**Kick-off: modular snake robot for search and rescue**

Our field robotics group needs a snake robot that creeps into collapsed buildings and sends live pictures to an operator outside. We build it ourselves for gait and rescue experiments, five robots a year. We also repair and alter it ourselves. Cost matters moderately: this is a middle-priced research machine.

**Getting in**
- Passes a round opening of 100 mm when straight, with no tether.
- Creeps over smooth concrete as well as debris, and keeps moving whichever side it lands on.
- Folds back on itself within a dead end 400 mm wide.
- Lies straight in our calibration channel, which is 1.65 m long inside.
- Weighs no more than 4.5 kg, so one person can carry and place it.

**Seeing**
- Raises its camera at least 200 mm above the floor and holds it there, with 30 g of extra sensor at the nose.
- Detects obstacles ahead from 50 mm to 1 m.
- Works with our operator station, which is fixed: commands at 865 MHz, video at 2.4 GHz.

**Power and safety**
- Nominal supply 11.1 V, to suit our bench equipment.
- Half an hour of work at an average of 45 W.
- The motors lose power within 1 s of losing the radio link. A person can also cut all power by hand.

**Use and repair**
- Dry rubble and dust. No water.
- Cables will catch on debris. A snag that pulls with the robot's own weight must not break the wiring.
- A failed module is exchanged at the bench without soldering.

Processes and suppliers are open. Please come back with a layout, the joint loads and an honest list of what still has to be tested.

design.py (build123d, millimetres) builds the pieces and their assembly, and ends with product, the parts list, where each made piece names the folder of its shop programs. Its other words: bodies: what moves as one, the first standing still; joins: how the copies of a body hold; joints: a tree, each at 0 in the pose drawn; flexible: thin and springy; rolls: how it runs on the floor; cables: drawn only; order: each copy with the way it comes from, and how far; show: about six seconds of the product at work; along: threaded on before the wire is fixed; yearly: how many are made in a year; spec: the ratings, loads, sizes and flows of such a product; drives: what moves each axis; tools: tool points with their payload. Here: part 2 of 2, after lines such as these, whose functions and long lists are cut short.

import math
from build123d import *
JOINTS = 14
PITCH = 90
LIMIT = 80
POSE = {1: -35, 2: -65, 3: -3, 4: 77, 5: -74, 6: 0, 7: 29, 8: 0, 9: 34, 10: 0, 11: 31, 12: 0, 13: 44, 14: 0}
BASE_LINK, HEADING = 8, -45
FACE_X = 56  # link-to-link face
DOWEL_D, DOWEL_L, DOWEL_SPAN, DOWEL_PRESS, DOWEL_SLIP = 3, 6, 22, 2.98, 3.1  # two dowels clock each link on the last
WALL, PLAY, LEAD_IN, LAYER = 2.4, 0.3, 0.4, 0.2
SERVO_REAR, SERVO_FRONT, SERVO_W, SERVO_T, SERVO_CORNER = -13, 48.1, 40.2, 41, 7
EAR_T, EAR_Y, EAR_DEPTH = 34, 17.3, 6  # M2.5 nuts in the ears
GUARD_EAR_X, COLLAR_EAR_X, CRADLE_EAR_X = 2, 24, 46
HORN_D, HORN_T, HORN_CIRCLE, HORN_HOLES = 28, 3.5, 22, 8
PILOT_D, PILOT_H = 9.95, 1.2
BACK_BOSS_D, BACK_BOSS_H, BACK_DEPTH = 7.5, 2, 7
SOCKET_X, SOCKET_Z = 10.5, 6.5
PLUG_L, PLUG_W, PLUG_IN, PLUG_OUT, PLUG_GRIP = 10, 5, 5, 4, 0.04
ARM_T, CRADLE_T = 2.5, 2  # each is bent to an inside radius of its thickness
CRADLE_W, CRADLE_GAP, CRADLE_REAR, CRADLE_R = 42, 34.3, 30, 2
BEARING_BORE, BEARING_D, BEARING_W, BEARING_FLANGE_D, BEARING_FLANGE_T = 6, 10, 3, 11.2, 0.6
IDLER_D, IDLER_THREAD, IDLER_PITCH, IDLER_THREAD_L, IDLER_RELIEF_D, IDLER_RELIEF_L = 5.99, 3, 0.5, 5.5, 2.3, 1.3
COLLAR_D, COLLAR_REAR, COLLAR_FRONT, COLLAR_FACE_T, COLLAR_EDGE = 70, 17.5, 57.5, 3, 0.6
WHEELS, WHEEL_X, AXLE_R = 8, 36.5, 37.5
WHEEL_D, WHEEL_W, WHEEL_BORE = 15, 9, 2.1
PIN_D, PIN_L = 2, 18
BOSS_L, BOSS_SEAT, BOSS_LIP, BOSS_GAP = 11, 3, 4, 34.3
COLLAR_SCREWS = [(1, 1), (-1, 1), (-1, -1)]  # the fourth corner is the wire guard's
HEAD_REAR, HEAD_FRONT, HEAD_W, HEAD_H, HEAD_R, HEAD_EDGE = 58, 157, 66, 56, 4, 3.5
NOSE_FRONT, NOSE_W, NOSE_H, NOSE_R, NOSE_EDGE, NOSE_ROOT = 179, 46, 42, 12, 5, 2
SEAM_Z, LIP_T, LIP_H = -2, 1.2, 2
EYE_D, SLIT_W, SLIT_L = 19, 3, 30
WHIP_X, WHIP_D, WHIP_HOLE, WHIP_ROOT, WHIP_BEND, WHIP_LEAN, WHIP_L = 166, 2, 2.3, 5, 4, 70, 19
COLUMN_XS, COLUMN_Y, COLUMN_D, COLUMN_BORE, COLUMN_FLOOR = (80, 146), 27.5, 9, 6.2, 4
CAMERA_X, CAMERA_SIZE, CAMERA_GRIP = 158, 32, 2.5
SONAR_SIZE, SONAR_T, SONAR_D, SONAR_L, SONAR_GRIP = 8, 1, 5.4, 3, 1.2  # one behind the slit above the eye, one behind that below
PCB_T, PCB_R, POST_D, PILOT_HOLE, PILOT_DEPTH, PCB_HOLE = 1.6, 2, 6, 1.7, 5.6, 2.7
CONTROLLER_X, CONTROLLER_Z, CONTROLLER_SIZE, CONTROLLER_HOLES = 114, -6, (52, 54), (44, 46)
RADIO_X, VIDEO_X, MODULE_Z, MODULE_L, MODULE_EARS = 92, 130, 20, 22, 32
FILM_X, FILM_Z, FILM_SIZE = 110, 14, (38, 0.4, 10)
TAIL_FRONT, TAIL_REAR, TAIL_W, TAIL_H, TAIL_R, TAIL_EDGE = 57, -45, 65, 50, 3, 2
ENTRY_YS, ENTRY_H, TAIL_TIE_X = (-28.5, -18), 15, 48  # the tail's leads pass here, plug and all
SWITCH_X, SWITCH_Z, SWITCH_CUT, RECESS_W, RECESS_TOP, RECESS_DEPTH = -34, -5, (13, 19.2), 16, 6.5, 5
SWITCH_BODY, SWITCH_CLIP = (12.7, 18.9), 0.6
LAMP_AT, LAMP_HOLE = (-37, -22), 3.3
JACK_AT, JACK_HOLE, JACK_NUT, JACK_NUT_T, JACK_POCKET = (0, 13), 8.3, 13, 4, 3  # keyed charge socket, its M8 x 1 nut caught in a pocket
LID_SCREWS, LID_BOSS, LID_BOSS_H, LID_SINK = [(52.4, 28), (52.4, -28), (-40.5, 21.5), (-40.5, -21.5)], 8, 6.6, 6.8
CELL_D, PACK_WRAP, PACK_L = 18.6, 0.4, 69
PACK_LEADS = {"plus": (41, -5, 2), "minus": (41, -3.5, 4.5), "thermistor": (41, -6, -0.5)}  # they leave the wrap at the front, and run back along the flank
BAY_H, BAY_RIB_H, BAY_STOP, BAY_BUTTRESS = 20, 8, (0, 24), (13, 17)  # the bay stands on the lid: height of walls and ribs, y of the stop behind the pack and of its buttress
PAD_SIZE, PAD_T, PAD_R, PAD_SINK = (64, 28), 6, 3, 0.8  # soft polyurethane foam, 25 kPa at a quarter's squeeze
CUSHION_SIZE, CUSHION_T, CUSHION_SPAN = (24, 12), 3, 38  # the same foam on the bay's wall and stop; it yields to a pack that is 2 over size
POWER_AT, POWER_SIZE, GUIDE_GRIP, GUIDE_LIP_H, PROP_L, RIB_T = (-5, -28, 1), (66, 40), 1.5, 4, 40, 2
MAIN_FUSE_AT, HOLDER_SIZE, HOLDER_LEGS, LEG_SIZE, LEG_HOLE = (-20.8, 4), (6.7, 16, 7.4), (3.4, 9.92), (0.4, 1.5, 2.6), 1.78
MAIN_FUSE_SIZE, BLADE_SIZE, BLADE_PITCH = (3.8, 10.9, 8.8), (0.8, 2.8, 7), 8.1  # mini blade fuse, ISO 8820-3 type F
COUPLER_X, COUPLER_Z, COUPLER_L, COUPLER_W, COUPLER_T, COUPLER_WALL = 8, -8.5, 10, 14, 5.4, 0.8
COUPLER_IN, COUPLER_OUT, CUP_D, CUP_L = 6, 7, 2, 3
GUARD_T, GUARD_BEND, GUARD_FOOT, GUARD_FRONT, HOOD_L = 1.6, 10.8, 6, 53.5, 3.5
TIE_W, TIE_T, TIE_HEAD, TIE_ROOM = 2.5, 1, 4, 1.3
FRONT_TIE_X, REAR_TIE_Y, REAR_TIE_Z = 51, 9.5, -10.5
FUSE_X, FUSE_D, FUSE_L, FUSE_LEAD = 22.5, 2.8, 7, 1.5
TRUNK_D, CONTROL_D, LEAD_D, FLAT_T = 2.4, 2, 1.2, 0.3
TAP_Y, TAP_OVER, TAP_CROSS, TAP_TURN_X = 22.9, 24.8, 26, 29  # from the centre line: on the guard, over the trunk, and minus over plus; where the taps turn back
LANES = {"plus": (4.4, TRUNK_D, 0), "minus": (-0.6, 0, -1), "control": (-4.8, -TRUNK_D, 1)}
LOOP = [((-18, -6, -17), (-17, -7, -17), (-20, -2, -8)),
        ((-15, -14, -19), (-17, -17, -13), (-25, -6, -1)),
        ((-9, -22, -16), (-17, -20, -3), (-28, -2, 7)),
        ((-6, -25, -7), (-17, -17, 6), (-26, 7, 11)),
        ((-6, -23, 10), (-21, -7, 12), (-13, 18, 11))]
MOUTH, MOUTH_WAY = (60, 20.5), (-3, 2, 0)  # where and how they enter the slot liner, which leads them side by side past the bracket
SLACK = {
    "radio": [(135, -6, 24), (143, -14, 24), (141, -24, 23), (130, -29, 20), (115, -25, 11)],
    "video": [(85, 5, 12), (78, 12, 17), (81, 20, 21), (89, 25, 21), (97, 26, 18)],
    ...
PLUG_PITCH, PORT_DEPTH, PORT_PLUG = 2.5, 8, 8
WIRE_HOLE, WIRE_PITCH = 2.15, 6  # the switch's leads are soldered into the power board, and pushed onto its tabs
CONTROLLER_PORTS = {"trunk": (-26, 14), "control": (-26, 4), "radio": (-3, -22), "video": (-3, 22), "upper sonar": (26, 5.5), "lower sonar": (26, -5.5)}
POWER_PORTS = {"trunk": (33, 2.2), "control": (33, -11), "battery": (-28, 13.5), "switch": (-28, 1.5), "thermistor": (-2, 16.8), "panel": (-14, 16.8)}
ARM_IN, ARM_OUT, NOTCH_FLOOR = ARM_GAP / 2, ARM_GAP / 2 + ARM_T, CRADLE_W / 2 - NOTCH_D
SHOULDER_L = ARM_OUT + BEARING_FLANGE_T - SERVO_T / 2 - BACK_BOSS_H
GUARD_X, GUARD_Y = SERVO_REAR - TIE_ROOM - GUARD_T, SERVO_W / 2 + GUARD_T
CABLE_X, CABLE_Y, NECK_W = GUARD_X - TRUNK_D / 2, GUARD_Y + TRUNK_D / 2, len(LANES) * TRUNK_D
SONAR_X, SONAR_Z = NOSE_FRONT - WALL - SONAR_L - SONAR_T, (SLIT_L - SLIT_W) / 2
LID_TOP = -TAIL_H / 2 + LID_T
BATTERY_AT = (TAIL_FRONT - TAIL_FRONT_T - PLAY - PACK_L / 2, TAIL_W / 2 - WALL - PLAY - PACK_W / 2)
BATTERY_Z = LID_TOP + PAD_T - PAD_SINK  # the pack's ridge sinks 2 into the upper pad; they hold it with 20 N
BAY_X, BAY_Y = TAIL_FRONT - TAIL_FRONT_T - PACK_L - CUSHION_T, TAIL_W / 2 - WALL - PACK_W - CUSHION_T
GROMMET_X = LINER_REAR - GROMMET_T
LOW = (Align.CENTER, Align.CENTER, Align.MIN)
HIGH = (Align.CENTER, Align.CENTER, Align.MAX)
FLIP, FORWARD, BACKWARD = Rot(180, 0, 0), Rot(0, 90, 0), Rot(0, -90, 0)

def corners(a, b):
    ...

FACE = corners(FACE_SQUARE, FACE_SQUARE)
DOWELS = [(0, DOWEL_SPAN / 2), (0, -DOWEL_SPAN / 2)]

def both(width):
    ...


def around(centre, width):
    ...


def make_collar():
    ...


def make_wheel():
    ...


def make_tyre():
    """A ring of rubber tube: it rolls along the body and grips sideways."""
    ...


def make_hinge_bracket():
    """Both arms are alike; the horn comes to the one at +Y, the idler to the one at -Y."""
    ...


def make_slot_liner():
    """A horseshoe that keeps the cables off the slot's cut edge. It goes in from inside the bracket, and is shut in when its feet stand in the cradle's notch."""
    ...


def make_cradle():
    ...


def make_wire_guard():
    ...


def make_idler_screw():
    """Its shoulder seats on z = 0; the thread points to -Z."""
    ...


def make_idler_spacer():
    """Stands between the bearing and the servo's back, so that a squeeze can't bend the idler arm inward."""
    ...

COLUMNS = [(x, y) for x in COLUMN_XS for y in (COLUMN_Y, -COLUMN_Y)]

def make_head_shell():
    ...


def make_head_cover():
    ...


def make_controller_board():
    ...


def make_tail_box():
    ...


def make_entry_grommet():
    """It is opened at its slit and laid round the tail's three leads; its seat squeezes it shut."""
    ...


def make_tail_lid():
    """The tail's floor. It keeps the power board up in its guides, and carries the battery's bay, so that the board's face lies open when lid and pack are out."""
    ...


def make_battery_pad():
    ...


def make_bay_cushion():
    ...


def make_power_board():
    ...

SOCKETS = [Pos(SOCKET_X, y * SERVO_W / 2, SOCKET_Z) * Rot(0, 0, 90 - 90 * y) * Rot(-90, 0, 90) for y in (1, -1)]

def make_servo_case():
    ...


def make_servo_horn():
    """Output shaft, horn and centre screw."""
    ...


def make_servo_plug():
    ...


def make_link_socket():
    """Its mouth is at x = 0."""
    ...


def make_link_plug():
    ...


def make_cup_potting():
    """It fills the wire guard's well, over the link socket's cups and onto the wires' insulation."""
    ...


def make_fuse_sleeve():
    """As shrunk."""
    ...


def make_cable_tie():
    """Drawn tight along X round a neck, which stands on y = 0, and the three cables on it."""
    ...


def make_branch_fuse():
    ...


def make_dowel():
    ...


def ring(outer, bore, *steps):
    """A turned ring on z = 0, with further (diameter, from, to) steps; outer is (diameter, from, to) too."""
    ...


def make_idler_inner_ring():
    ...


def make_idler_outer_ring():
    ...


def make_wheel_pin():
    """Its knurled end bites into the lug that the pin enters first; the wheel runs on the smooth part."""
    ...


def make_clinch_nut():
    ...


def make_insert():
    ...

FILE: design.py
def screw(d, length, head_d, head_h, kind, key):
    """A standard screw: cap, button, countersunk or pan head."""
    r, rim = d / 2, head_d / 2
    heads = {"cap": [(r, 0), (rim, 0), (rim, head_h - 0.25), (rim - 0.25, head_h), (0, head_h)],
             "pan": [(r, 0), (rim, 0), (rim, head_h / 2), (0.66 * rim, head_h), (0, head_h)],
             "button": [(r, 0), (rim, 0), (rim, 0.25), (0.8 * rim, 0.6 * head_h), (0.45 * rim, head_h), (0, head_h)],
             "countersunk": [(r, -head_h), (rim, 0), (0, 0)]}
    point = (0.2, 0.8 * d) if kind == "pan" else (r - 0.3, 0.3)
    with BuildPart() as part:
        with BuildSketch(Plane.XZ):
            Polygon((0, -length), (point[0], -length), (r, point[1] - length), *heads[kind], align=None)
        revolve(axis=Axis.Z)
        with BuildSketch(Plane.XY.offset(heads[kind][-1][1])):
            if kind == "pan":
                Rectangle(key, 0.6)
                Rectangle(0.6, key)
            else:
                RegularPolygon(key / 2, 6, major_radius=False)
        extrude(amount=-0.6 * head_h, mode=Mode.SUBTRACT)
    return part.part


def make_camera():
    """Board camera with an M12 lens and hood, looking along +Z."""
    nose = NOSE_FRONT - CAMERA_X - 0.5
    with BuildPart() as camera:
        Box(CAMERA_SIZE, CAMERA_SIZE, PCB_T, align=LOW)
        Box(22, 22, 3, align=HIGH)
        Box(16, 16, 9, align=LOW)
        Cylinder(6, nose, align=LOW)
        with Locations((0, 0, nose)):
            Cylinder(EYE_D / 2 - 0.5, 6, align=HIGH)
            Cone(4, 7, 1.5, align=HIGH, mode=Mode.SUBTRACT)
    return camera.part


def module(can):
    """A radio module: a board with two ears, its shield on +Z."""
    with BuildPart() as part:
        with BuildSketch():
            RectangleRounded(MODULE_L, MODULE_EARS + POST_D, 2)
            with Locations(*[(0, y) for y in both(MODULE_EARS)]):
                Circle(1.2, mode=Mode.SUBTRACT)
        extrude(amount=PCB_T)
        Box(MODULE_L - 4, MODULE_L, PCB_T + can, align=LOW)
    return part.part


def make_command_radio():
    return module(3)


def make_video_transmitter():
    return module(5)


def make_ultrasonic_sensor():
    """A MEMS transducer on its board; the horn's mouth looks along +Z."""
    with BuildPart() as sensor:
        Box(SONAR_SIZE, SONAR_SIZE, SONAR_T, align=LOW)
        with Locations((0, 0, SONAR_T + SONAR_L)):
            Cylinder(SONAR_D / 2, SONAR_L, align=HIGH)
            Cone(0.35, SLIT_W / 2, SONAR_L - SONAR_T, align=HIGH, mode=Mode.SUBTRACT)
    return sensor.part


def make_video_antenna():
    with BuildPart() as whip:
        with BuildLine(Plane.YZ):
            Line((0, -WHIP_ROOT), (0, 0))
            JernArc((0, 0), (0, 1), WHIP_BEND, WHIP_LEAN)
            lean = math.radians(WHIP_LEAN)
            PolarLine((WHIP_BEND * (math.cos(lean) - 1), WHIP_BEND * math.sin(lean)), WHIP_L, 90 + WHIP_LEAN)
        with BuildSketch(Plane.XY.offset(-WHIP_ROOT)):
            Circle(WHIP_D / 2)
        sweep()
    return whip.part


def make_radio_antenna():
    with BuildPart() as film:
        Box(*FILM_SIZE, align=(Align.CENTER, Align.MAX, Align.CENTER))
    return film.part


def make_battery():
    with BuildPart() as pack:
        with BuildSketch(Plane.YZ):
            with Locations((0, CELL_D / 2 + PACK_WRAP)):
                Triangle(a=CELL_D, b=CELL_D, c=CELL_D, align=(Align.CENTER, Align.MIN))
            offset(amount=CELL_D / 2 + PACK_WRAP)
        extrude(amount=PACK_L / 2, both=True)
    return pack.part


def make_fuse_holder():
    with BuildPart() as holder:
        Box(*HOLDER_SIZE, align=HIGH)
        with Locations(*[(x, y, -HOLDER_SIZE[2]) for x, y in corners(*HOLDER_LEGS)]):
            Box(*LEG_SIZE, align=HIGH)
        with Locations(*[(0, y) for y in both(BLADE_PITCH)]):
            Box(BLADE_SIZE[0] - PLUG_GRIP, BLADE_SIZE[1] - PLUG_GRIP, HOLDER_SIZE[2], align=HIGH, mode=Mode.SUBTRACT)
    return holder.part


def make_main_fuse():
    with BuildPart() as fuse:
        Box(*MAIN_FUSE_SIZE, align=LOW)
        with Locations(*[(0, y) for y in both(BLADE_PITCH)]):
            Box(*BLADE_SIZE, align=HIGH)
    return fuse.part


def make_rocker_switch():
    with BuildPart() as switch:
        Box(21, 15, 2, align=LOW)
        Box(SWITCH_BODY[1], SWITCH_BODY[0], 11, align=HIGH)
        with BuildSketch(Plane.XZ):
            side = SWITCH_BODY[1] / 2
            Polygon((side, -RIB_T), (side, -8), (side + SWITCH_CLIP, -RIB_T), align=None)
            mirror(about=Plane.YZ)
        extrude(amount=3, both=True)
        with Locations((-3.5, 0), (3.5, 0)):
            Box(0.8, 4.8, 17, align=HIGH)
        with BuildSketch(Plane.XZ):
            Polygon((-8.3, 2), (8.3, 2), (8.3, 5), (0, 3.1), (-8.3, 3), align=None)
        extrude(amount=5, both=True)
    return switch.part


def make_charge_socket():
    with BuildPart() as socket:
        add(ring((10, 0, 2), 0, (8, -8, 0), (6.5, -13, -8)))
        with BuildSketch(Plane.XY.offset(2)):
            with PolarLocations(1.7, 3, angular_range=270):
                Circle(0.55)
            with Locations((0, -3)):
                Rectangle(1.2, 1.2)  # key
        extrude(amount=-7, mode=Mode.SUBTRACT)
    return socket.part


def make_socket_nut():
    with BuildPart() as nut:
        with BuildSketch():
            RegularPolygon(JACK_NUT / 2, 6, major_radius=False)
            Circle(4, mode=Mode.SUBTRACT)
        extrude(amount=JACK_NUT_T)
    return nut.part


def make_power_lamp():
    with BuildPart() as lamp:
        Cylinder(1.5, 5.2, align=LOW)
        fillet(lamp.edges().group_by(Axis.Z)[-1], 1.4)
        Cylinder(1.9, 1, align=LOW)
        with Locations((-1.25, 0), (1.25, 0)):
            Box(0.5, 0.5, 4, align=HIGH)
    return lamp.part


# ---------------------------------------------------------------- places

def upright_frames():
    """Each link's frame with Z up when the snake lies straight; the tail is link 15."""
    bend = {n: Rot(0, 0, a) if n % 2 else Rot(0, -a, 0) for n, a in POSE.items()}
    frames = {BASE_LINK: Pos(0, 0, AXLE_R + WHEEL_D / 2) * Rot(0, 0, HEADING)}
    for n in range(BASE_LINK - 1, 0, -1):
        frames[n] = frames[n + 1] * Pos(PITCH, 0, 0) * bend[n]
    for n in range(BASE_LINK, JOINTS + 1):
        frames[n + 1] = frames[n] * bend[n].inverse() * Pos(-PITCH, 0, 0)
    return frames


UPRIGHT = upright_frames()
LINKS = range(1, JOINTS + 1)
LINK = {n: frame * Rot(90 * n - 90, 0, 0) for n, frame in UPRIGHT.items()}  # each is rolled a quarter turn from the last
HORN = {n: LINK[n + 1] * Pos(PITCH, 0, 0) * Rot(-90, 0, 0) for n in LINKS}
HEAD, TAIL = UPRIGHT[1], UPRIGHT[JOINTS + 1]

SPOKES = [Rot(360 / WHEELS * k, 0, 0) * Pos(WHEEL_X, 0, AXLE_R) for k in range(WHEELS)]
CONTROLLER = Pos(CONTROLLER_X, 0, CONTROLLER_Z)
POWER = Pos(*POWER_AT) * Rot(-90, 0, 0)
MAIN_FUSE = POWER * Pos(*MAIN_FUSE_AT, PCB_T + HOLDER_SIZE[2])
CUSHION_Z = LID_TOP + BAY_H - COLLAR_EDGE - CUSHION_SIZE[1] / 2
CUSHIONS = [*[Pos(x, BAY_Y, CUSHION_Z) * Rot(-90, 0, 0) for x in around(BATTERY_AT[0], CUSHION_SPAN)], Pos(BAY_X, sum(BAY_STOP) / 2, CUSHION_Z) * Plane.YZ.location]
RADIO, VIDEO = (Pos(x, 0, MODULE_Z) * FLIP for x in (RADIO_X, VIDEO_X))
SONARS = [Pos(SONAR_X, 0, z) * FORWARD for z in (SONAR_Z, -SONAR_Z)]
SWITCH = Pos(SWITCH_X, TAIL_W / 2 - RECESS_DEPTH, SWITCH_Z) * Rot(-90, 0, 90)
COUPLER = Pos(COUPLER_X, CABLE_Y, COUPLER_Z) * Rot(0, 0, 180)
FUSE = Pos(FUSE_X, TAP_Y, SOCKET_Z) * FORWARD
FRONT_TIE, REAR_TIE = Pos(FRONT_TIE_X, SERVO_W / 2, 0), Pos(GUARD_X + GUARD_T, REAR_TIE_Y, REAR_TIE_Z) * Rot(0, 0, 90)
HORN_SCREWS = [Rot(0, 0, 360 / HORN_HOLES * k) * Pos(HORN_CIRCLE / 2, 0, ARM_OUT) for k in range(HORN_HOLES)]
IDLER = Pos(0, 0, -ARM_OUT - BEARING_FLANGE_T) * FLIP


def ear(x, y, z, lift):
    return Pos(x, y * EAR_Y, z * (EAR_T / 2 + lift)) * Rot(90 - 90 * z, 0, 0)


if __name__ == "__main__":
    collar, wheel, pin, bracket, cradle = make_collar(), make_wheel(), make_wheel_pin(), make_hinge_bracket(), make_cradle()
    case, horn, plug = make_servo_case(), make_servo_horn(), make_servo_plug()
    link_socket, link_plug, guard, tie, fuse = make_link_socket(), make_link_plug(), make_wire_guard(), make_cable_tie(), make_branch_fuse()
    liner, potting, sleeve, cushion = make_slot_liner(), make_cup_potting(), make_fuse_sleeve(), make_bay_cushion()
    inner_ring, outer_ring, idler, spacer = make_idler_inner_ring(), make_idler_outer_ring(), make_idler_screw(), make_idler_spacer()
    tyre, nut, dowel, insert, sensor, pad = make_tyre(), make_clinch_nut(), make_dowel(), make_insert(), make_ultrasonic_sensor(), make_battery_pad()
    link_screw, horn_screw = screw(3, 6, 5.7, 1.65, "button", 2), screw(2.5, 6, 4.7, 1.4, "button", 1.5)
    servo_screw, collar_screw = screw(2.5, 6, 4.5, 2.5, "cap", 2), screw(2.5, 8, 4.5, 2.5, "cap", 2)
    cover_screw, lid_screw = screw(3, 8, 5.5, 3, "cap", 2.5), screw(3, 8, 6.72, 1.86, "countersunk", 2)
    board_screw = screw(2.2, 6.5, 4.2, 1.8, "pan", 2)
    assembly = Compound(children=[
        *[LINK[n] * collar for n in LINKS],  # Collar
        *[LINK[n] * spoke * Rot(-90, 0, 0) * wheel for n in LINKS for spoke in SPOKES],  # Wheel
        *[LINK[n] * spoke * Rot(-90, 0, 0) * tyre for n in LINKS for spoke in SPOKES],  # Tyre
        *[LINK[n] * spoke * Rot(90, 0, 0) * Pos(0, 0, -PIN_L / 2) * pin for n in LINKS for spoke in SPOKES],  # Wheel pin
        *[LINK[n] * case for n in LINKS],  # Servo case
        *[HORN[n] * horn for n in LINKS],  # Servo horn
        *[LINK[n] * SOCKETS[0] * plug for n in LINKS],  # Servo plug
        *[LINK[n] * SOCKETS[1] * plug for n in LINKS],  # Socket blank
        *[LINK[n] * guard for n in LINKS],  # Wire guard
        *[LINK[n] * ear(GUARD_EAR_X, 1, -1, BOSS_SEAT) * collar_screw for n in LINKS],  # Guard screw
        *[LINK[n] * FUSE * fuse for n in LINKS],  # Branch fuse
        *[LINK[n] * FUSE * sleeve for n in LINKS],  # Fuse sleeve
        *[LINK[n] * potting for n in LINKS],  # Cup potting
        *[LINK[n] * place * tie for n in LINKS for place in (FRONT_TIE, REAR_TIE)],  # Cable tie
        *[LINK[n] * COUPLER * link_socket for n in LINKS],  # Link socket
        *[LINK[n] * COUPLER * link_plug for n in LINKS],  # Link plug
        *[LINK[n] * cradle for n in LINKS],  # Cradle
        *[LINK[n + 1] * bracket for n in LINKS],  # Hinge bracket
        *[LINK[n + 1] * liner for n in LINKS],  # Slot liner
        *[LINK[n] * IDLER * inner_ring for n in LINKS],  # Idler inner ring
        *[HORN[n] * IDLER * outer_ring for n in LINKS],  # Idler outer ring
        *[LINK[n] * IDLER * Pos(0, 0, -SHOULDER_L) * idler for n in LINKS],  # Idler screw
        *[LINK[n] * IDLER * Pos(0, 0, -SHOULDER_L) * spacer for n in LINKS],  # Idler spacer
        *[HORN[n] * place * horn_screw for n in LINKS for place in HORN_SCREWS],  # Horn screw
        *[LINK[n] * ear(CRADLE_EAR_X, y, z, (CRADLE_GAP - EAR_T) / 2 + CRADLE_T) * servo_screw for n in LINKS for y, z in corners(2, 2)],  # Cradle screw
        *[LINK[n] * ear(COLLAR_EAR_X, y, z, BOSS_SEAT) * collar_screw for n in LINKS for y, z in COLLAR_SCREWS],  # Collar screw
        *[LINK[n] * Pos(FACE_X - CRADLE_T, y, z) * BACKWARD * nut for n in LINKS[1:] for y, z in FACE],  # Clinch nut
        *[LINK[n] * Pos(FACE_X + ARM_T, y, z) * BACKWARD * dowel for n in LINKS for y, z in DOWELS],  # Dowel
        *[LINK[n + 1] * Pos(FACE_X + ARM_T, y, z) * FORWARD * link_screw for n in LINKS for y, z in FACE],  # Link screw
        *[HEAD * Pos(FACE_X - CRADLE_T, y, z) * BACKWARD * link_screw for y, z in FACE],  # Link screw
        HEAD * make_head_shell(),  # Head shell-1
        HEAD * make_head_cover(),  # Head cover-1
        *[HEAD * Pos(FACE_X, y, z) * BACKWARD * insert for y, z in FACE],  # Insert
        *[HEAD * Pos(x, y, SEAM_Z) * FLIP * insert for x, y in COLUMNS],  # Insert
        *[HEAD * Pos(x, y, SEAM_Z - COLUMN_FLOOR) * FLIP * cover_screw for x, y in COLUMNS],  # Cover screw
        HEAD * Pos(CAMERA_X, 0, 0) * FORWARD * make_camera(),  # Camera-1
        HEAD * CONTROLLER * make_controller_board(),  # Controller board-1
        *[HEAD * place * sensor for place in SONARS],  # Ultrasonic sensor
        HEAD * RADIO * make_command_radio(),  # Command radio-1
        HEAD * VIDEO * make_video_transmitter(),  # Video transmitter-1
        HEAD * Pos(WHIP_X, 0, NOSE_H / 2) * make_video_antenna(),  # Video antenna-1
        HEAD * Pos(FILM_X, HEAD_W / 2 - WALL, FILM_Z) * make_radio_antenna(),  # Radio antenna-1
        *[HEAD * CONTROLLER * Pos(x, y, PCB_T) * board_screw for x, y in corners(*CONTROLLER_HOLES)],  # Board screw
        *[HEAD * place * Pos(0, y, PCB_T) * board_screw for place in (RADIO, VIDEO) for y in both(MODULE_EARS)],  # Board screw
        TAIL * make_tail_box(),  # Tail box-1
        TAIL * make_tail_lid(),  # Tail lid-1
        *[TAIL * Pos(FACE_X, y, z) * FORWARD * insert for y, z in FACE],  # Insert
        *[TAIL * Pos(x, y, LID_TOP) * FLIP * insert for x, y in LID_SCREWS],  # Insert
        *[TAIL * Pos(x, y, -TAIL_H / 2) * FLIP * lid_screw for x, y in LID_SCREWS],  # Lid screw
        *[TAIL * Pos(*BATTERY_AT, z) * pad for z in (LID_TOP, TAIL_H / 2 - WALL - PAD_T)],  # Battery pad
        *[TAIL * place * cushion for place in CUSHIONS],  # Bay cushion
        LINK[JOINTS + 1] * Pos(TAIL_TIE_X, SERVO_W / 2, 0) * tie,  # Cable tie-29
        TAIL * Plane.YZ.offset(GROMMET_X).location * make_entry_grommet(),  # Entry grommet-1
        TAIL * Pos(*BATTERY_AT, BATTERY_Z) * make_battery(),  # Battery-1
        TAIL * POWER * make_power_board(),  # Power board-1
        TAIL * MAIN_FUSE * make_fuse_holder(),  # Fuse holder-1
        TAIL * MAIN_FUSE * make_main_fuse(),  # Main fuse-1
        TAIL * SWITCH * make_rocker_switch(),  # Rocker switch-1
        TAIL * Pos(TAIL_REAR, *JACK_AT) * BACKWARD * make_charge_socket(),  # Charge socket-1
        TAIL * Pos(TAIL_REAR + WALL, *JACK_AT) * FORWARD * make_socket_nut(),  # Socket nut-1
        TAIL * Pos(*LAMP_AT, TAIL_H / 2 - WALL - 1) * make_power_lamp(),  # Power lamp-1
    ])


# ---------------------------------------------------------------- product

def at(frame, *point):
    return [round(v, 4) for v in (frame * Pos(*point)).position]


def way(frame, *direction):
    return [round(v, 6) for v in ((frame * Pos(*direction)).position - frame.position).normalized()]


def copies(piece, n, each):
    """The copies of a piece that belong to the n-th link."""
    return [f"{piece}-{each * (n - 1) + k}" for k in range(1, each + 1)]


def numbered(piece, first, last):
    return [f"{piece}-{k}" for k in range(first, last + 1)]


def body(n):
    return "head" if n == 1 else "tail" if n > JOINTS else f"link {n}"


def thread(d, pitch, start, end, male=False):
    return {"male": male, "d": d, "pitch": pitch, "from": list(start), "to": list(end)}


def link_copies(n):
    own = [f"{piece}-{n}" for piece in ("Collar", "Servo case", "Servo plug", "Wire guard", "Guard screw", "Branch fuse", "Link socket", "Link plug", "Cradle",
                                        "Socket blank", "Fuse sleeve", "Cup potting", "Idler inner ring", "Idler screw", "Idler spacer")]
    own += copies("Wheel pin", n, WHEELS) + copies("Cable tie", n, 2) + copies("Dowel", n, 2) + copies("Cradle screw", n, 4) + copies("Collar screw", n, 3)
    return own + (copies("Clinch nut", n - 1, 4) + hinge_copies(n - 1) if n > 1 else [])


def hinge_copies(n):
    return [f"{piece}-{n}" for piece in ("Hinge bracket", "Slot liner", "Servo horn", "Idler outer ring")] + copies("Horn screw", n, HORN_HOLES) + copies("Link screw", n, 4)


HEAD_SCREWS = copies("Link screw", JOINTS + 1, 4)
HEAD_COPIES = [f"{piece}-1" for piece in ("Head shell", "Head cover", "Camera", "Controller board", "Command radio", "Video transmitter", "Video antenna", "Radio antenna")]
HEAD_COPIES += HEAD_SCREWS + numbered("Insert", 1, 8) + numbered("Cover screw", 1, 4) + numbered("Board screw", 1, 8) + numbered("Ultrasonic sensor", 1, 2)
TAIL_TIE, BAY_CUSHIONS = f"Cable tie-{2 * JOINTS + 1}", numbered("Bay cushion", 1, len(CUSHIONS))
TAIL_COPIES = [f"{piece}-1" for piece in ("Tail box", "Tail lid", "Battery", "Power board", "Rocker switch", "Charge socket", "Socket nut", "Power lamp",
                                         "Entry grommet", "Fuse holder", "Main fuse")]
TAIL_COPIES += numbered("Insert", 9, 16) + numbered("Lid screw", 1, 4) + numbered("Battery pad", 1, 2) + BAY_CUSHIONS + [TAIL_TIE] + hinge_copies(JOINTS)
OUTWARD = [*range(BASE_LINK - 1, 0, -1), *range(BASE_LINK, JOINTS + 1)]
WHEEL_PLACES = [(n, LINK[n] * spoke, WHEELS * (n - 1) + k + 1) for n in LINKS for k, spoke in enumerate(SPOKES)]


def servo_joint(n):
    """Positive turns the head's side to the left, or up."""
    on, moves, sign = (n + 1, n, 1) if n < BASE_LINK else (n, n + 1, -1)
    axis = way(UPRIGHT[n], 0, 0, sign) if n % 2 else way(UPRIGHT[n], 0, -sign, 0)
    return {"name": f"J{n}", "type": "hinge", "on": body(on), "moves": body(moves), "at": at(LINK[n], 0, 0, 0), "axis": axis, "range": [-LIMIT - POSE[n], LIMIT - POSE[n]]}


def put(names, frame=None, direction=None, travel=0):
    step = {"put": [names] if isinstance(names, str) else names}
    return {**step, "from": way(frame, *direction), "travel": travel} if frame else step


def shift(frame, direction, distance):
    return [distance * v for v in way(frame, *direction)]


UP, DOWN, AHEAD, BEHIND, LEFT, RIGHT = (0, 0, 1), (0, 0, -1), (1, 0, 0), (-1, 0, 0), (0, 1, 0), (0, -1, 0)


def tied(name):
    return {"put": [name], "in_place": "tied"}


def fork_angle(n):
    """How far the n-th joint's fork is turned about the servo's axis; positive takes it away from the wire guard."""
    return (LINK[n].inverse() * HORN[n]).orientation.Z


def lined_bracket(n):
    frame = LINK[n + 1]
    liner = {"put": [f"Slot liner-{n}"], "path": [shift(frame, RIGHT, ARM_T + PLAY), shift(frame, AHEAD, 55)]}
    return {"group": f"bracket {n}", "steps": [put(f"Hinge bracket-{n}"), liner]}


def tail_steps():
    """All leads are plugged into the power board before it slides home. The tail's own are led out and tied; they end in the last link's plug.

    The pack is laid in its bay and plugged in outside the box, and goes in with the lid."""
    lid = [put("Tail lid-1"), put(["Battery pad-1", *BAY_CUSHIONS], TAIL, UP, 45), put("Battery-1", TAIL, UP, 45)]
    board = [put("Power board-1"), put("Fuse holder-1", TAIL, LEFT, 20)]
    return [{"group": "tail floor", "steps": lid}, {"group": "power", "steps": board}, lined_bracket(JOINTS), put("Tail box-1"),
            put(numbered("Insert", 9, 12), TAIL, AHEAD, 10), put(numbered("Insert", 13, 16), TAIL, DOWN, 10),
            {"put": ["Socket nut-1"], "path": [shift(TAIL, AHEAD, 9), shift(TAIL, DOWN, 50)]}, put("Charge socket-1", TAIL, BEHIND, 20),
            {"put": ["Power lamp-1"], "path": [shift(TAIL, DOWN, 8), shift(TAIL, LEFT, 10), shift(TAIL, DOWN, 50)]},
            put("Rocker switch-1", TAIL, LEFT, 30), tied(TAIL_TIE), put("@power", TAIL, DOWN, 50),
            {"put": ["Main fuse-1"], "path": [shift(TAIL, LEFT, BLADE_SIZE[2] + 3), shift(TAIL, DOWN, 40)]},
            put("Entry grommet-1", TAIL, AHEAD, 10), put(f"@bracket {JOINTS}", TAIL, AHEAD, 10), put(copies("Link screw", JOINTS, 4), TAIL, AHEAD, 60),
            put("Battery pad-2", TAIL, DOWN, 50), put("@tail floor", TAIL, DOWN, 50), put(numbered("Lid screw", 1, 4), TAIL, DOWN, 15)]


def head_steps():
    cover = [put("Head cover-1"), put(numbered("Insert", 5, 8), HEAD, DOWN, 10), put("Radio antenna-1", HEAD, DOWN, 30), put("Ultrasonic sensor-1", HEAD, DOWN, 30),
             put(["Command radio-1", "Video transmitter-1"], HEAD, DOWN, 30), put(numbered("Board screw", 5, 8), HEAD, DOWN, 30),
             put("Video antenna-1", HEAD, UP, 20)]
    shell = [put("Head shell-1"), put(numbered("Insert", 1, 4), HEAD, BEHIND, 10), put("@cradle 1", HEAD, BEHIND, 10), put(HEAD_SCREWS, HEAD, BEHIND, 35),
             put("Ultrasonic sensor-2", HEAD, UP, 45),
             put("Controller board-1", HEAD, UP, 40), put(numbered("Board screw", 1, 4), HEAD, UP, 40), put("Camera-1", HEAD, UP, 45)]
    return [{"group": "cover", "steps": cover}, {"group": "camera head", "steps": shell}]

def link_steps(n):
    """A module is built aside, slid between the arms behind it and raised until its horn's pilot seats in the upper one.

    Its harness goes onto the servo first, and the servo's plug, on its short leads, goes home in the same move.
    Collar, cradle and bracket are threaded over the free end, which waits for the next module.
    Last, the free end of the module behind is plugged in from the open side, and tied."""
    frame, (front_tie, rear_tie) = LINK[n], copies("Cable tie", n, 2)
    wheels, tyres = [put(f"Collar-{n}")], []
    for _, spoke, k in WHEEL_PLACES[WHEELS * (n - 1):WHEELS * n]:
        tyres += [{"group": f"wheel {k}", "steps": [put(f"Wheel-{k}"), put(f"Tyre-{k}", spoke, LEFT, 10)]}]
        wheels += [put(f"@wheel {k}", spoke, UP, 15), put(f"Wheel pin-{k}", spoke, LEFT, 45)]
    fuse = {"group": f"fuse {n}", "steps": [put(f"Branch fuse-{n}"), {"put": [f"Fuse sleeve-{n}"], "in_place": "threaded"}]}
    harness = [put(f"Wire guard-{n}"), put(f"Link socket-{n}", frame, RIGHT, 20), put(f"@fuse {n}", frame, LEFT, 10), tied(front_tie),
               {"put": [f"Cup potting-{n}"], "in_place": "poured"}]
    cradle = [put(f"Cradle-{n}"), put(copies("Dowel", n, 2), frame, AHEAD, 10)]
    collar_screws, cradle_screws = copies("Collar screw", n, 3), copies("Cradle screw", n, 4)
    steps = [put([f"Servo case-{n}", f"Servo horn-{n}"]), put([f"@harness {n}", f"Servo plug-{n}"], frame, LEFT, 20), put(f"Guard screw-{n}", frame, DOWN, 15),
             put(f"Socket blank-{n}", frame, RIGHT, 15), put(f"@collar {n}", frame, AHEAD, 40),
             put(collar_screws[:2], frame, UP, 35), put(collar_screws[2:], frame, DOWN, 35),
             put("@camera head" if n == 1 else f"@cradle {n}", frame, AHEAD, 30),
             put(cradle_screws[::2], frame, UP, 35), put(cradle_screws[1::2], frame, DOWN, 35)]
    if n == 1:
        steps += [put("@cover", HEAD, UP, 40), put(numbered("Cover screw", 1, 4), HEAD, DOWN, 35)]
    else:
        cradle += [put(copies("Clinch nut", n - 1, 4), frame, BEHIND, 30)]
        steps += [put(f"@bracket {n - 1}", frame, AHEAD, 10), put(copies("Link screw", n - 1, 4), frame, AHEAD, 60)]
    drop, slide = shift(frame, DOWN, PILOT_H + 0.2), shift(frame, AHEAD, 60)
    idler = [put(f"Idler screw-{n}"), put([f"Idler inner ring-{n}", f"Idler outer ring-{n}"], frame, UP, 15), put(f"Idler spacer-{n}", frame, UP, 15)]
    unplug = [shift(frame, BEHIND, COUPLER_IN + PLAY / 2), shift(frame, LEFT, GUARD_T + 2 * PLAY)]
    unplug += [shift(frame, LEFT, 40)] if fork_angle(n) > -LIMIT / 2 else [shift(frame, UP, 21), shift(frame, (0, 1, 1), 2), shift(frame, (1, 1, 1), 40)]
    return [*tyres, {"group": f"collar {n}", "steps": wheels}, fuse, {"group": f"harness {n}", "steps": harness}, {"group": f"cradle {n}", "steps": cradle},
            *(head_steps() if n == 1 else [lined_bracket(n - 1)]), {"group": f"module {n}", "steps": steps}, {"group": f"idler {n}", "steps": idler},
            {"put": [f"@module {n}"], "path": [drop, slide]}, put(copies("Horn screw", n, HORN_HOLES), frame, UP, 25), put(f"@idler {n}", frame, DOWN, 30),
            {"put": [f"Link plug-{n}"], "path": unplug}, tied(rear_tie)]


def posed(angles):
    return {f"J{n}": round(angles.get(n, 0) - POSE[n], 1) for n in LINKS}


def gait(phase, swing=50, lag=45):
    """Lateral undulation: a sine that runs from head to tail over the yaw joints; the head swings half as far, to steady the camera."""
    angles = {n: swing * math.sin(math.radians(phase - lag * n)) for n in LINKS if n % 2}
    return posed({**angles, 1: angles[1] / 2})


BASE = {n: angle for n, angle in POSE.items() if n > 6}
LOOKOUT, RISING = {**POSE, 1: 45, 2: -20, 3: -35, 7: 5}, {**BASE, 2: 70, 5: -30}
NECK_CURVE = {1: -20, 3: -45, 5: -45, 7: 45}
SHOW = [
    {"move": posed(LOOKOUT), "seconds": 0.6},
    {"move": posed({**LOOKOUT, 1: 0, 6: 12}), "seconds": 0.4},
    {"move": posed({**LOOKOUT, 1: 0}), "seconds": 0.3},
    {"move": posed(RISING), "seconds": 0.6},
    {"move": gait(90), "seconds": 0.4},
    *[{"move": {**gait(90 + 60 * k), "roll": 70 * k}, "seconds": 0.35, "steady": True} for k in range(1, 7)],
    {"move": posed(NECK_CURVE), "seconds": 0.4},
    {"move": posed({**NECK_CURVE, 8: 25, 10: -50, 12: 25, 14: 25}), "seconds": 0.3},
    {"move": posed(NECK_CURVE), "seconds": 0.3},
    {"move": posed(RISING), "seconds": 0.5},
    {"move": posed({**POSE, 1: 0, 2: 0}), "seconds": 0.6},
    {"move": posed(POSE), "seconds": 0.4},
]
FLOOR_WHEELS = [k for n, spoke, k in WHEEL_PLACES if n in (BASE_LINK, BASE_LINK + 1) and spoke.position.Z < WHEEL_D / 2 + 1]


def route(n, frame, *stations):
    """Points of a cable on the n-th link, each a place and a direction in that frame."""
    return [[body(n), at(frame, *place), way(frame, *direction)] for place, direction in stations]


def cable(d, colour, *parts):
    return {"d": d, "finish": f"{colour} rubber", "through": [point for part in parts for point in part]}


def slack(name, n, frame, start, end):
    """A lead from where it is last held, through its service loop, to where it is held again."""
    places = [Vector(place) for place in (start[-1][1], *[at(frame, *point) for point in SLACK[name]], end[0][1])]
    return start + route(n, Location(), *[(b, (b - a).normalized() + (c - b).normalized()) for a, b, c in zip(places, places[1:], places[2:])]) + end


def at_cup(n, lane, y=CABLE_Y, direction=BEHIND):
    return route(n, LINK[n], ((COUPLER_X + COUPLER_L + CUP_L, y, COUPLER_Z + LANES[lane][0]), direction))


def through_front_tie(n, lane):
    tie = TAIL_TIE_X if n > JOINTS else FRONT_TIE_X
    return route(n, LINK[n], *[((x, CABLE_Y, LANES[lane][1]), BEHIND) for x in (FRONT_TIE_X + TIE_W / 2, tie - TIE_W / 2)])


def loop(n, lane):
    """The rolling U from the n-th link's rear tie to the slot liner of the link behind."""
    turn, offset = fork_angle(n), LANES[lane][1]
    share = turn / LIMIT
    weights = share * (share + 1) / 2, 1 - share ** 2, share * (share - 1) / 2
    up, across = Vector(UP), Vector(RIGHT).rotate(Axis.Z, turn)
    middle = [Vector(CABLE_X, REAR_TIE_Y - TIE_W / 2, REAR_TIE_Z),
              *[sum((weight * Vector(point) for weight, point in zip(weights, station)), Vector()) for station in LOOP],
              Vector(MOUTH[0] - PITCH, 0, MOUTH[1]).rotate(Axis.Z, turn)]
    points = [middle[0] + offset * up]
    for k in range(1, len(LOOP) + 1):
        along, done = (middle[k + 1] - middle[k - 1]).normalized(), k / (len(LOOP) + 1)
        side = max(0, 1 - 2 * done) * up - min(1, 2 * done) * across
        side = (side - side.dot(along) * along).normalized()
        points.append(middle[k] + offset * side.rotate(Axis((0, 0, 0), along), -180 * done))
    points.append(middle[-1] + offset * across)
    return [station for k in range(1, len(LOOP) + 1) for station in route(n + (k > len(LOOP) / 2), LINK[n], (points[k], points[k + 1] - points[k - 1]))]


def across_joint(n, lane):
    """From the n-th link's plug round the wire guard, through its rear tie and the loop into the link behind."""
    cup, tie = COUPLER_Z + LANES[lane][0], REAR_TIE_Z + LANES[lane][1]
    corner = Vector(GUARD_X + GUARD_BEND, GUARD_Y - GUARD_BEND, (cup + tie) / 2) + Vector(0, GUARD_BEND + TRUNK_D / 2).rotate(Axis.Z, 45)
    guard = route(n, LINK[n], ((COUPLER_X - COUPLER_OUT, CABLE_Y, cup), BEHIND), ((GUARD_X + GUARD_BEND, CABLE_Y, cup), BEHIND), (corner, (-1, -1, (tie - cup) / GUARD_BEND)),
                  *[((CABLE_X, REAR_TIE_Y + y, tie), RIGHT) for y in reversed(both(TIE_W))])
    return guard + loop(n, lane) + route(n + 1, LINK[n + 1], ((*MOUTH, LANES[lane][1]), MOUTH_WAY)) + through_front_tie(n + 1, lane)


def tap(n, lane):
    """From a cup of the link socket over the trunk and back to the servo's plug; the plus wire passes under the minus, and through the branch fuse to the middle pin."""
    cup, pin, (fuse_out, fuse_in) = COUPLER_Z + LANES[lane][0], SOCKET_Z + LANES[lane][2] * PLUG_PITCH, around(FUSE_X, FUSE_L + 2 * FUSE_LEAD)
    x = TAP_TURN_X
    crest, back = (TAP_CROSS, TAP_CROSS) if lane == "minus" else (TAP_OVER, (TAP_Y + TAP_OVER) / 2)
    turn = at_cup(n, lane, CABLE_Y + CUP_D / 2, AHEAD) + route(n, LINK[n], ((x, TAP_OVER, cup), AHEAD), ((x + (pin - cup) / 2, crest, (cup + pin) / 2), UP))
    ends = [route(n, LINK[n], ((end, TAP_Y, pin), BEHIND)) for end in (fuse_in, fuse_out, SOCKET_X + PLUG_W / 2)]
    if lane == "plus":
        return [turn + route(n, LINK[n], ((x, TAP_Y, pin), BEHIND)) + ends[0], ends[1] + ends[2]]
    return [turn + route(n, LINK[n], ((x, back, pin), BEHIND)) + ends[2]]


def from_controller(port, offset=0, depth=0):
    x, y = CONTROLLER_PORTS[port]
    return route(1, HEAD * CONTROLLER, *[((x + d, y + offset, PCB_T + 2.5), BEHIND) for d in sorted({depth, 0}, reverse=True)])


def onto_controller(port, offset=0):
    x, y = CONTROLLER_PORTS[port]
    return route(1, HEAD * CONTROLLER, ((x + offset, y, PCB_T + 4), DOWN))


def power_port(port, offset, height, direction, depth=0):
    x, y = POWER_PORTS[port]
    return route(JOINTS + 1, TAIL * POWER, ((x - depth, y + offset, PCB_T + height), direction))


def in_head(*stations):
    return route(1, HEAD, *stations)


def in_tail(*stations):
    return route(JOINTS + 1, TAIL, *stations)


def harness(lane, d, colour, head, tail):
    """One cable of the chain, from the controller through every link's connector to the power board, and its taps."""
    return [cable(d, colour, head, through_front_tie(1, lane), at_cup(1, lane)),
            *[cable(d, colour, across_joint(n, lane), at_cup(n + 1, lane)) for n in LINKS[:-1]],
            cable(d, colour, slack(lane, JOINTS + 1, TAIL, across_joint(JOINTS, lane), tail)),
            *[cable(LEAD_D, colour, wire) for n in LINKS for wire in tap(n, lane)]]


def body_cables():
    def trunk(side):
        tail = [point for depth in (-PORT_PLUG, PORT_DEPTH) for point in power_port("trunk", 2.5 * side, 2.5, BEHIND, depth)]
        return from_controller("trunk", 2 * side, PORT_DEPTH), tail

    return [*harness("plus", TRUNK_D, "#5a1410", *trunk(1)), *harness("minus", TRUNK_D, "black", *trunk(-1)),
            *harness("control", CONTROL_D, "dark grey", from_controller("control"), power_port("control", 0, 2.5, BEHIND))]


def head_cables():
    """The leads between cover and shell lie in loops, so that the cover lifts 60 with all of them plugged in."""
    edge, level, top, lens = MODULE_L / 2, MODULE_Z - PCB_T / 2, (NOSE_H / 2 - WALL + CAMERA_SIZE / 2) / 2, CAMERA_X - 3

    def lead(name, d, colour, start, end):
        return cable(d, colour, slack(name, 1, HEAD, in_head(*start), end))

    def flat_cable(port, z):
        """From a sensor's back, between the lens and the whip's root, and over the camera's edge."""
        stations = [((x, 0, z * SONAR_Z), BEHIND) for x in (SONAR_X, WHIP_X + WHIP_D / 2)] + [((CAMERA_X + PCB_T / 2, 0, z * top), BEHIND)]
        return lead(port, FLAT_T, "white", stations, route(1, HEAD * CONTROLLER, ((*CONTROLLER_PORTS[port], PCB_T + 1), BEHIND)))

    return [lead("radio", LEAD_D, "grey", [((RADIO_X + edge, -14, level), AHEAD)], onto_controller("radio")),
            lead("video", LEAD_D, "red", [((VIDEO_X - edge, 14, level), BEHIND)], onto_controller("video", -LEAD_D / 2)),
            lead("camera", LEAD_D, "red", [((lens, 8, 8), BEHIND)], onto_controller("video", LEAD_D / 2)),
            flat_cable("upper sonar", 1), flat_cable("lower sonar", -1),
            lead("signal", LEAD_D, "yellow", [((lens, -9, -6), BEHIND)], in_head(((VIDEO_X + edge - 2, -9, MODULE_Z - 4), BEHIND))),
            cable(LEAD_D, "black", in_head(((WHIP_X - WHIP_D / 3, -WHIP_D / 3, top), (-1, -1, 0)), *[((x, -5, top), BEHIND) for x in (lens, VIDEO_X + edge - 2)])),
            cable(LEAD_D, "black", in_head(((RADIO_X + 7, (MODULE_EARS + POST_D) / 2, level), LEFT), ((RADIO_X + 7, HEAD_W / 2 - WALL - FILM_SIZE[1], FILM_Z + 4), LEFT)))]


def tail_cables():
    """Each lead has a service loop: the pack lies outside the box while it is plugged in, and the board slides right out with its leads on."""
    lugs, pins = TAIL_W / 2 - RECESS_DEPTH - 17, TAIL_H / 2 - WALL - 4.5

    def lead(name, d, colour, start, direction, end):
        return cable(d, colour, slack(name, JOINTS + 1, TAIL, in_tail((start, direction)), end))

    def panel(pin):
        return power_port("panel", 0, 6, DOWN, 6 - 2 * pin)

    poles, off_flank = (("plus", -1, "red"), ("minus", 1, "black")), (-3, -2, 1)
    return [*[lead(f"pack {pole}", TRUNK_D, colour, PACK_LEADS[pole], off_flank,
                   [point for height in (18, 9) for point in power_port("battery", 2.5 * s, height, DOWN)]) for pole, s, colour in poles],
            lead("thermistor", LEAD_D, "grey", PACK_LEADS["thermistor"], off_flank, power_port("thermistor", 0, 6, DOWN)),
            *[lead(f"switch {side}", TRUNK_D, "red", (SWITCH_X, lugs, SWITCH_Z + 3.5 * s), RIGHT, power_port("switch", -WIRE_PITCH / 2 * s, 0, DOWN))
              for side, s in (("in", -1), ("out", 1))],
            *[lead(f"charge {core}", LEAD_D, colour, (TAIL_REAR + 13, JACK_AT[0] + 1.7 * k, JACK_AT[1]), AHEAD, panel(2 + k))
              for core, k, colour in (*poles, ("sense", 0, "grey"))],
            *[lead(f"lamp {pole}", LEAD_D, colour, (LAMP_AT[0] - 1.25 * s, LAMP_AT[1], pins), DOWN, panel(pin)) for (pole, s, colour), pin in zip(poles, (5, 4))]]


IVORY, STEEL = "#f4ecd2 plastic", "stainless steel"
SERVO = "bus servo 64 size, 11.1 V, 3.9 A and 5.5 N m at stall, 58 rpm, 200:1 metal spur gears, magnetic encoder, TTL bus"
IDLER_BEARING = "flanged ball bearing MF106ZZ 6 x 10 x 3"
SERVO_THREADS = [thread(2.5, 0.45, (x, y, z), (x, y, z - math.copysign(EAR_DEPTH, z))) for x in (GUARD_EAR_X, COLLAR_EAR_X, CRADLE_EAR_X) for y, z in corners(2 * EAR_Y, EAR_T)]
SERVO_THREADS += [thread(IDLER_THREAD, IDLER_PITCH, (0, 0, -SERVO_T / 2 - BACK_BOSS_H), (0, 0, BACK_DEPTH - SERVO_T / 2 - BACK_BOSS_H))]
HORN_THREADS = [thread(2.5, 0.45, at(place, 0, 0, -ARM_T), at(place, 0, 0, -ARM_T - HORN_T)) for place in HORN_SCREWS]

product = {
    "name": "Modular snake rescue robot",
    "yearly": 5,
    "pieces": {
        "Collar": {"folder": "collar", "material": "ABS", "finish": IVORY},
        "Wheel": {"folder": "wheel", "material": "acetal (POM)", "finish": "black plastic"},
        "Tyre": {"folder": "tyre", "material": "rubber NR", "finish": "black rubber"},
        "Wire guard": {"folder": "wire_guard", "material": "ABS", "finish": "black plastic"},
        "Slot liner": {"folder": "slot_liner", "material": "ABS", "finish": "black plastic"},
        "Hinge bracket": {"folder": "hinge_bracket", "material": "aluminium 5052-H32", "finish": "aluminium"},
        "Cradle": {"folder": "cradle", "material": "aluminium 5052-H32", "finish": "aluminium"},
        "Idler screw": {"folder": "idler_screw", "material": "stainless steel 303", "finish": STEEL,
                        "threads": [thread(IDLER_THREAD, IDLER_PITCH, (0, 0, -IDLER_RELIEF_L), (0, 0, -IDLER_THREAD_L), True)]},
        "Idler spacer": {"folder": "idler_spacer", "material": "acetal (POM)", "finish": "black plastic"},
        "Head shell": {"folder": "head_shell", "material": "ABS", "finish": IVORY},
        "Head cover": {"folder": "head_cover", "material": "ABS", "finish": IVORY},
        "Tail box": {"folder": "tail_box", "material": "ABS", "finish": IVORY},
        "Tail lid": {"folder": "tail_lid", "material": "ABS", "finish": IVORY},
        "Battery pad": {"folder": "battery_pad", "material": "foam", "finish": "black foam"},
        "Bay cushion": {"folder": "bay_cushion", "material": "foam", "finish": "black foam"},
        "Entry grommet": {"folder": "entry_grommet", "material": "rubber EPDM", "finish": "black rubber"},
        "Controller board": {"folder": "controller_board", "material": "FR4", "finish": "green plastic"},
        "Power board": {"folder": "power_board", "material": "FR4", "finish": "green plastic"},
        "Servo case": {"bought": SERVO, "material": "PA6-GF30", "finish": "black plastic", "grams": 112, "threads": SERVO_THREADS},
        "Servo horn": {"bought": SERVO, "material": "aluminium 6061-T6", "finish": "aluminium", "grams": 14, "threads": HORN_THREADS},
        "Servo plug": {"bought": "keyed 3-way servo plug, 2.5 pitch, 5 A", "material": "PA6", "finish": "black plastic", "grams": 0.4},
        "Socket blank": {"bought": "keyed 3-way housing, 2.5 pitch, left empty and its back sealed with resin", "material": "PA6", "finish": "black plastic", "grams": 0.3},
        "Cup potting": {"bought": "epoxy potting resin", "material": "resin", "finish": "black plastic", "grams": 0.4},
        "Fuse sleeve": {"bought": "heat-shrink tube 3.2 / 1.6, 13 long", "material": "PVC", "finish": "black plastic", "grams": 0.05, "flexible": True},
        "Link socket": {"bought": "keyed connector XT30 (2+2), male, 15 A, solder cups", "material": "PA6", "finish": "black plastic", "grams": 1.2},
        "Link plug": {"bought": "keyed connector XT30 (2+2), female, 15 A, solder cups", "material": "PA6", "finish": "black plastic", "grams": 1.2},
        "Branch fuse": {"bought": "axial fuse 2.8 x 7, 5 A 32 V", "material": "bakelite", "finish": "green plastic", "grams": 0.3},
        "Cable tie": {"bought": "cable tie 2.5 x 100, cut flush", "material": "PA6", "finish": "black plastic", "grams": 0.1},
        "Idler inner ring": {"bought": IDLER_BEARING, "material": "bearing steel 100Cr6", "finish": "steel", "grams": 0.4},
        "Idler outer ring": {"bought": IDLER_BEARING, "material": "bearing steel 100Cr6", "finish": "steel", "grams": 0.5},
        "Wheel pin": {"bought": f"hardened pin {PIN_D} x {PIN_L}, knurled at one end", "material": "stainless steel 420", "finish": STEEL, "grams": 0.44},
        "Clinch nut": {"bought": "CLINCH M3"},
        "Dowel": {"bought": f"ISO2338 {DOWEL_D}x{DOWEL_L}", "finish": STEEL},
        "Insert": {"bought": "INSERT M3x4"},
        "Link screw": {"bought": "ISO7380 M3x6", "finish": STEEL},
        "Horn screw": {"bought": "ISO7380 M2.5x6", "finish": STEEL},
        "Cradle screw": {"bought": "ISO4762 M2.5x6", "finish": STEEL},
        "Guard screw": {"bought": "ISO4762 M2.5x8", "finish": STEEL},
        "Collar screw": {"bought": "ISO4762 M2.5x8", "finish": STEEL},
        "Cover screw": {"bought": "ISO4762 M3x8", "finish": STEEL},
        "Lid screw": {"bought": "ISO10642 M3x8", "finish": STEEL},
        "Board screw": {"bought": "TAPPING 2.2x6.5"},
        "Camera": {"bought": "HD board camera 32 x 32 with M12 lens, 12 V 1.2 W", "material": "ABS", "finish": "black plastic", "grams": 14},
        "Ultrasonic sensor": {"bought": "MEMS ultrasonic range sensor module MOD-CH101, 8 x 8 with horn, 175 kHz, 0.04 to 1.2 m, 1.8 V 1 mA, I2C on an 8-way flat cable",
                              "material": "ABS", "finish": "black plastic", "grams": 0.4},
        "Command radio": {"bought": "serial radio module 865 MHz, 3.3 V 0.2 W", "material": "FR4", "finish": "blue plastic", "grams": 6},
        "Video transmitter": {"bought": "video transmitter module 2.4 GHz, 12 V 1 W", "material": "FR4", "finish": "aluminium", "grams": 9},
        "Video antenna": {"bought": "quarter-wave whip antenna 2.4 GHz", "material": "PVC", "finish": "black plastic", "grams": 0.5},
        "Radio antenna": {"bought": "self-adhesive film antenna 865 MHz", "material": "PET", "finish": "black plastic", "grams": 0.5},
        "Battery": {"bought": "Li-ion battery pack 3S 11.1 V 3 Ah 30 A, three 18650 in a triangle, with protection, balancer, thermistor lead and keyed XT30 plug",
                    "material": "PVC", "finish": "blue plastic", "grams": 165},
        "Fuse holder": {"bought": "board-mounted holder for a mini blade fuse, 30 A", "material": "PA6", "finish": "black plastic", "grams": 1.3},
        "Main fuse": {"bought": "mini blade fuse 20 A 32 V", "material": "PA6", "finish": "yellow plastic", "grams": 0.5},
        "Rocker switch": {"bought": "snap-in rocker switch 21 x 15, 20 A 14 V DC, 4.8 mm tabs", "material": "PA6", "finish": "black plastic", "grams": 3.5},
        "Charge socket": {"bought": "keyed 3-pole charge socket M8, female, 3 A", "material": "PA6", "finish": "black plastic", "grams": 3,
                          "threads": [thread(8, 1, (0, 0, 0), (0, 0, -8), True)]},
        "Socket nut": {"bought": "ISO4035 M8x1"},
        "Power lamp": {"bought": "LED 3", "finish": "#b0501e plastic"},
    },
    "bodies": {
        **{body(n): link_copies(n) for n in (BASE_LINK, *LINKS[1:])},
        "head": link_copies(1) + HEAD_COPIES,
        "tail": TAIL_COPIES,
        **{f"wheel {k}": [f"Wheel-{k}", f"Tyre-{k}"] for _, _, k in WHEEL_PLACES},
    },
    # The bearings' glue is retaining compound. Screws in metal carry a nylon locking patch and the idler screws threadlocker, not listed
    "joins": [
        *[[f"Wheel pin-{k}", f"Collar-{n}", "press"] for n, _, k in WHEEL_PLACES],
        *[[nut, f"Cradle-{n}", "press"] for n in LINKS[1:] for nut in copies("Clinch nut", n - 1, 4)],
        *[[f"Idler outer ring-{n}", f"Hinge bracket-{n}", "glue"] for n in LINKS],
        *[[f"Tyre-{k}", f"Wheel-{k}", "press"] for _, _, k in WHEEL_PLACES],
        *[[dowel, f"Cradle-{n}", "press"] for n in LINKS for dowel in copies("Dowel", n, 2)],
        *[[f"{piece}-{n}", f"Servo case-{n}", "press"] for n in LINKS for piece in ("Servo plug", "Socket blank")],
        *[[f"{piece}-{n}", f"Wire guard-{n}", "glue"] for n in LINKS for piece in ("Fuse sleeve", "Cup potting")],
        *[[tie, f"Wire guard-{n}", "tie"] for n in LINKS for tie in copies("Cable tie", n, 2)],
        *[[f"Link plug-{n}", f"Link socket-{n}", "press"] for n in LINKS],
        *[[insert, host, "press"] for host, first, last in (("Head shell-1", 1, 4), ("Head cover-1", 5, 8), ("Tail box-1", 9, 16)) for insert in numbered("Insert", first, last)],
        ["Ultrasonic sensor-1", "Head cover-1", "glue"], ["Ultrasonic sensor-2", "Head shell-1", "glue"],
        ["Video antenna-1", "Head cover-1", "glue"], ["Radio antenna-1", "Head cover-1", "glue"],
        ["Rocker switch-1", "Tail box-1", "snap"], ["Power lamp-1", "Tail box-1", "glue"], [TAIL_TIE, "Tail box-1", "tie"],
        *[[foam, "Tail lid-1", "glue"] for foam in ("Battery pad-1", *BAY_CUSHIONS)], ["Battery pad-2", "Tail box-1", "glue"], ["Entry grommet-1", "Tail box-1", "press"],
        ["Fuse holder-1", "Power board-1", "solder"], ["Main fuse-1", "Fuse holder-1", "press"],
    ],
    "joints": [
        *[servo_joint(n) for n in OUTWARD],
        *[{"name": f"wheel {k}", "type": "hinge", "on": body(n), "moves": f"wheel {k}", "at": at(spoke, 0, 0, 0), "axis": way(spoke, *LEFT)} for n, spoke, k in WHEEL_PLACES],
    ],
    # rated is about a fifth of the servo's stall torque, peak the stall torque, speed that without load.
    "drives": [{"joint": f"J{n}", "by": [f"Servo case-{n}", f"Servo horn-{n}"], "rated": 1.2, "peak": 5.5, "speed": 348, "brake": False} for n in LINKS],
    "tools": [{"on": "Camera-1", "at": at(HEAD, NOSE_FRONT, 0, 0), "payload_kg": 0.03}],  # it carries only its sensors; this allows for one more
    # Supply rails
    #   Pack 11.1 V, 30 A lasting and 55 A for seconds: battery -> XT30 -> rocker switch, 20 A, which isolates everything -> the two fuses below.
    #     Three quarters of its 33 Wh, down to 3.3 V a cell, last 33 minutes at 45 W.
    #   Servo rail 11.1 V, 15 A lasting: 20 A blade fuse -> shunt -> high-side MOSFET -> XT30 -> trunk, 2 x 1.5 mm2 -> each link's connector
    #     -> 5 A branch fuse -> taps, 0.35 mm2 -> servo (3.9 A at stall).
    #     A comparator on the shunt opens the MOSFET, whatever the programs do: after 0.15 s at 30 A, after 0.07 s at 55 A (all fourteen stalled).
    #     That is 210 A2s: it warms the trunk by 0.5 K, and the fuse melts at 380 A2s.
    #   Logic rail 11.1 V, 0.4 A: its own 1.5 A fuse, ahead of the main one -> power lamp, supervisor, and the control lead (plus and DATA)
    #     -> controller, video transmitter, camera; back by the trunk's minus. Radio and video stay on when the servo rail opens.
    #   5 V, 0.1 A: controller's regulator -> microcontroller, bus buffer. 3.3 V, 0.06 A: -> command radio. 1.8 V, 5 mA: -> ultrasonic sensors.
    #   Charging: the robot's own 12.6 V, 1 A constant-current charger -> keyed socket (plus, minus, the pack's thermistor) -> 2 A fuse -> pack.
    # Motors and encoders: each is run by the board inside its servo, over DATA, which is tapped at each link's connector.
    #   The supervisor on the power board reports the rail's current on DATA, and the controller lowers the servos' limits above 12 A. There are no brakes and no fans.
    # Sensors: ultrasonic sensors -> flat cables -> level shifters -> controller, by I2C; camera -> video transmitter -> whip; film antenna -> command radio -> controller;
    #   the trunk's far end -> controller, which measures the rail and buffers it.
    # Stop: the supervisor closes the MOSFET only while checked, counted packets come from the controller, so a line that is open, shorted or stuck opens it.
    #   So do a radio stop, 0.5 s without link and 3.3 V a cell. The rocker switch is the second channel: it breaks the pack's plus.
    "cables": body_cables() + head_cables() + tail_cables(),
    "order": [*tail_steps(), *[step for n in reversed(LINKS) for step in link_steps(n)]],
    "rolls": {"along": way(UPRIGHT[BASE_LINK], *AHEAD), "wheels": [[f"wheel {k}", f"Tyre-{k}"] for k in FLOOR_WHEELS]},
    "show": SHOW,
    "spec": {"grams": 3600,
             "volts": 11.1, "watts": 45, "run_hours": 0.5,
             # A loop that snags pulls at its rear tie with the robot's weight
             "loads": [{"on": f"Wire guard-{BASE_LINK}", "newtons": 38, "way": way(LINK[BASE_LINK], *BEHIND), "at": at(LINK[BASE_LINK] * REAR_TIE, 0, 0, 0)}]},
}
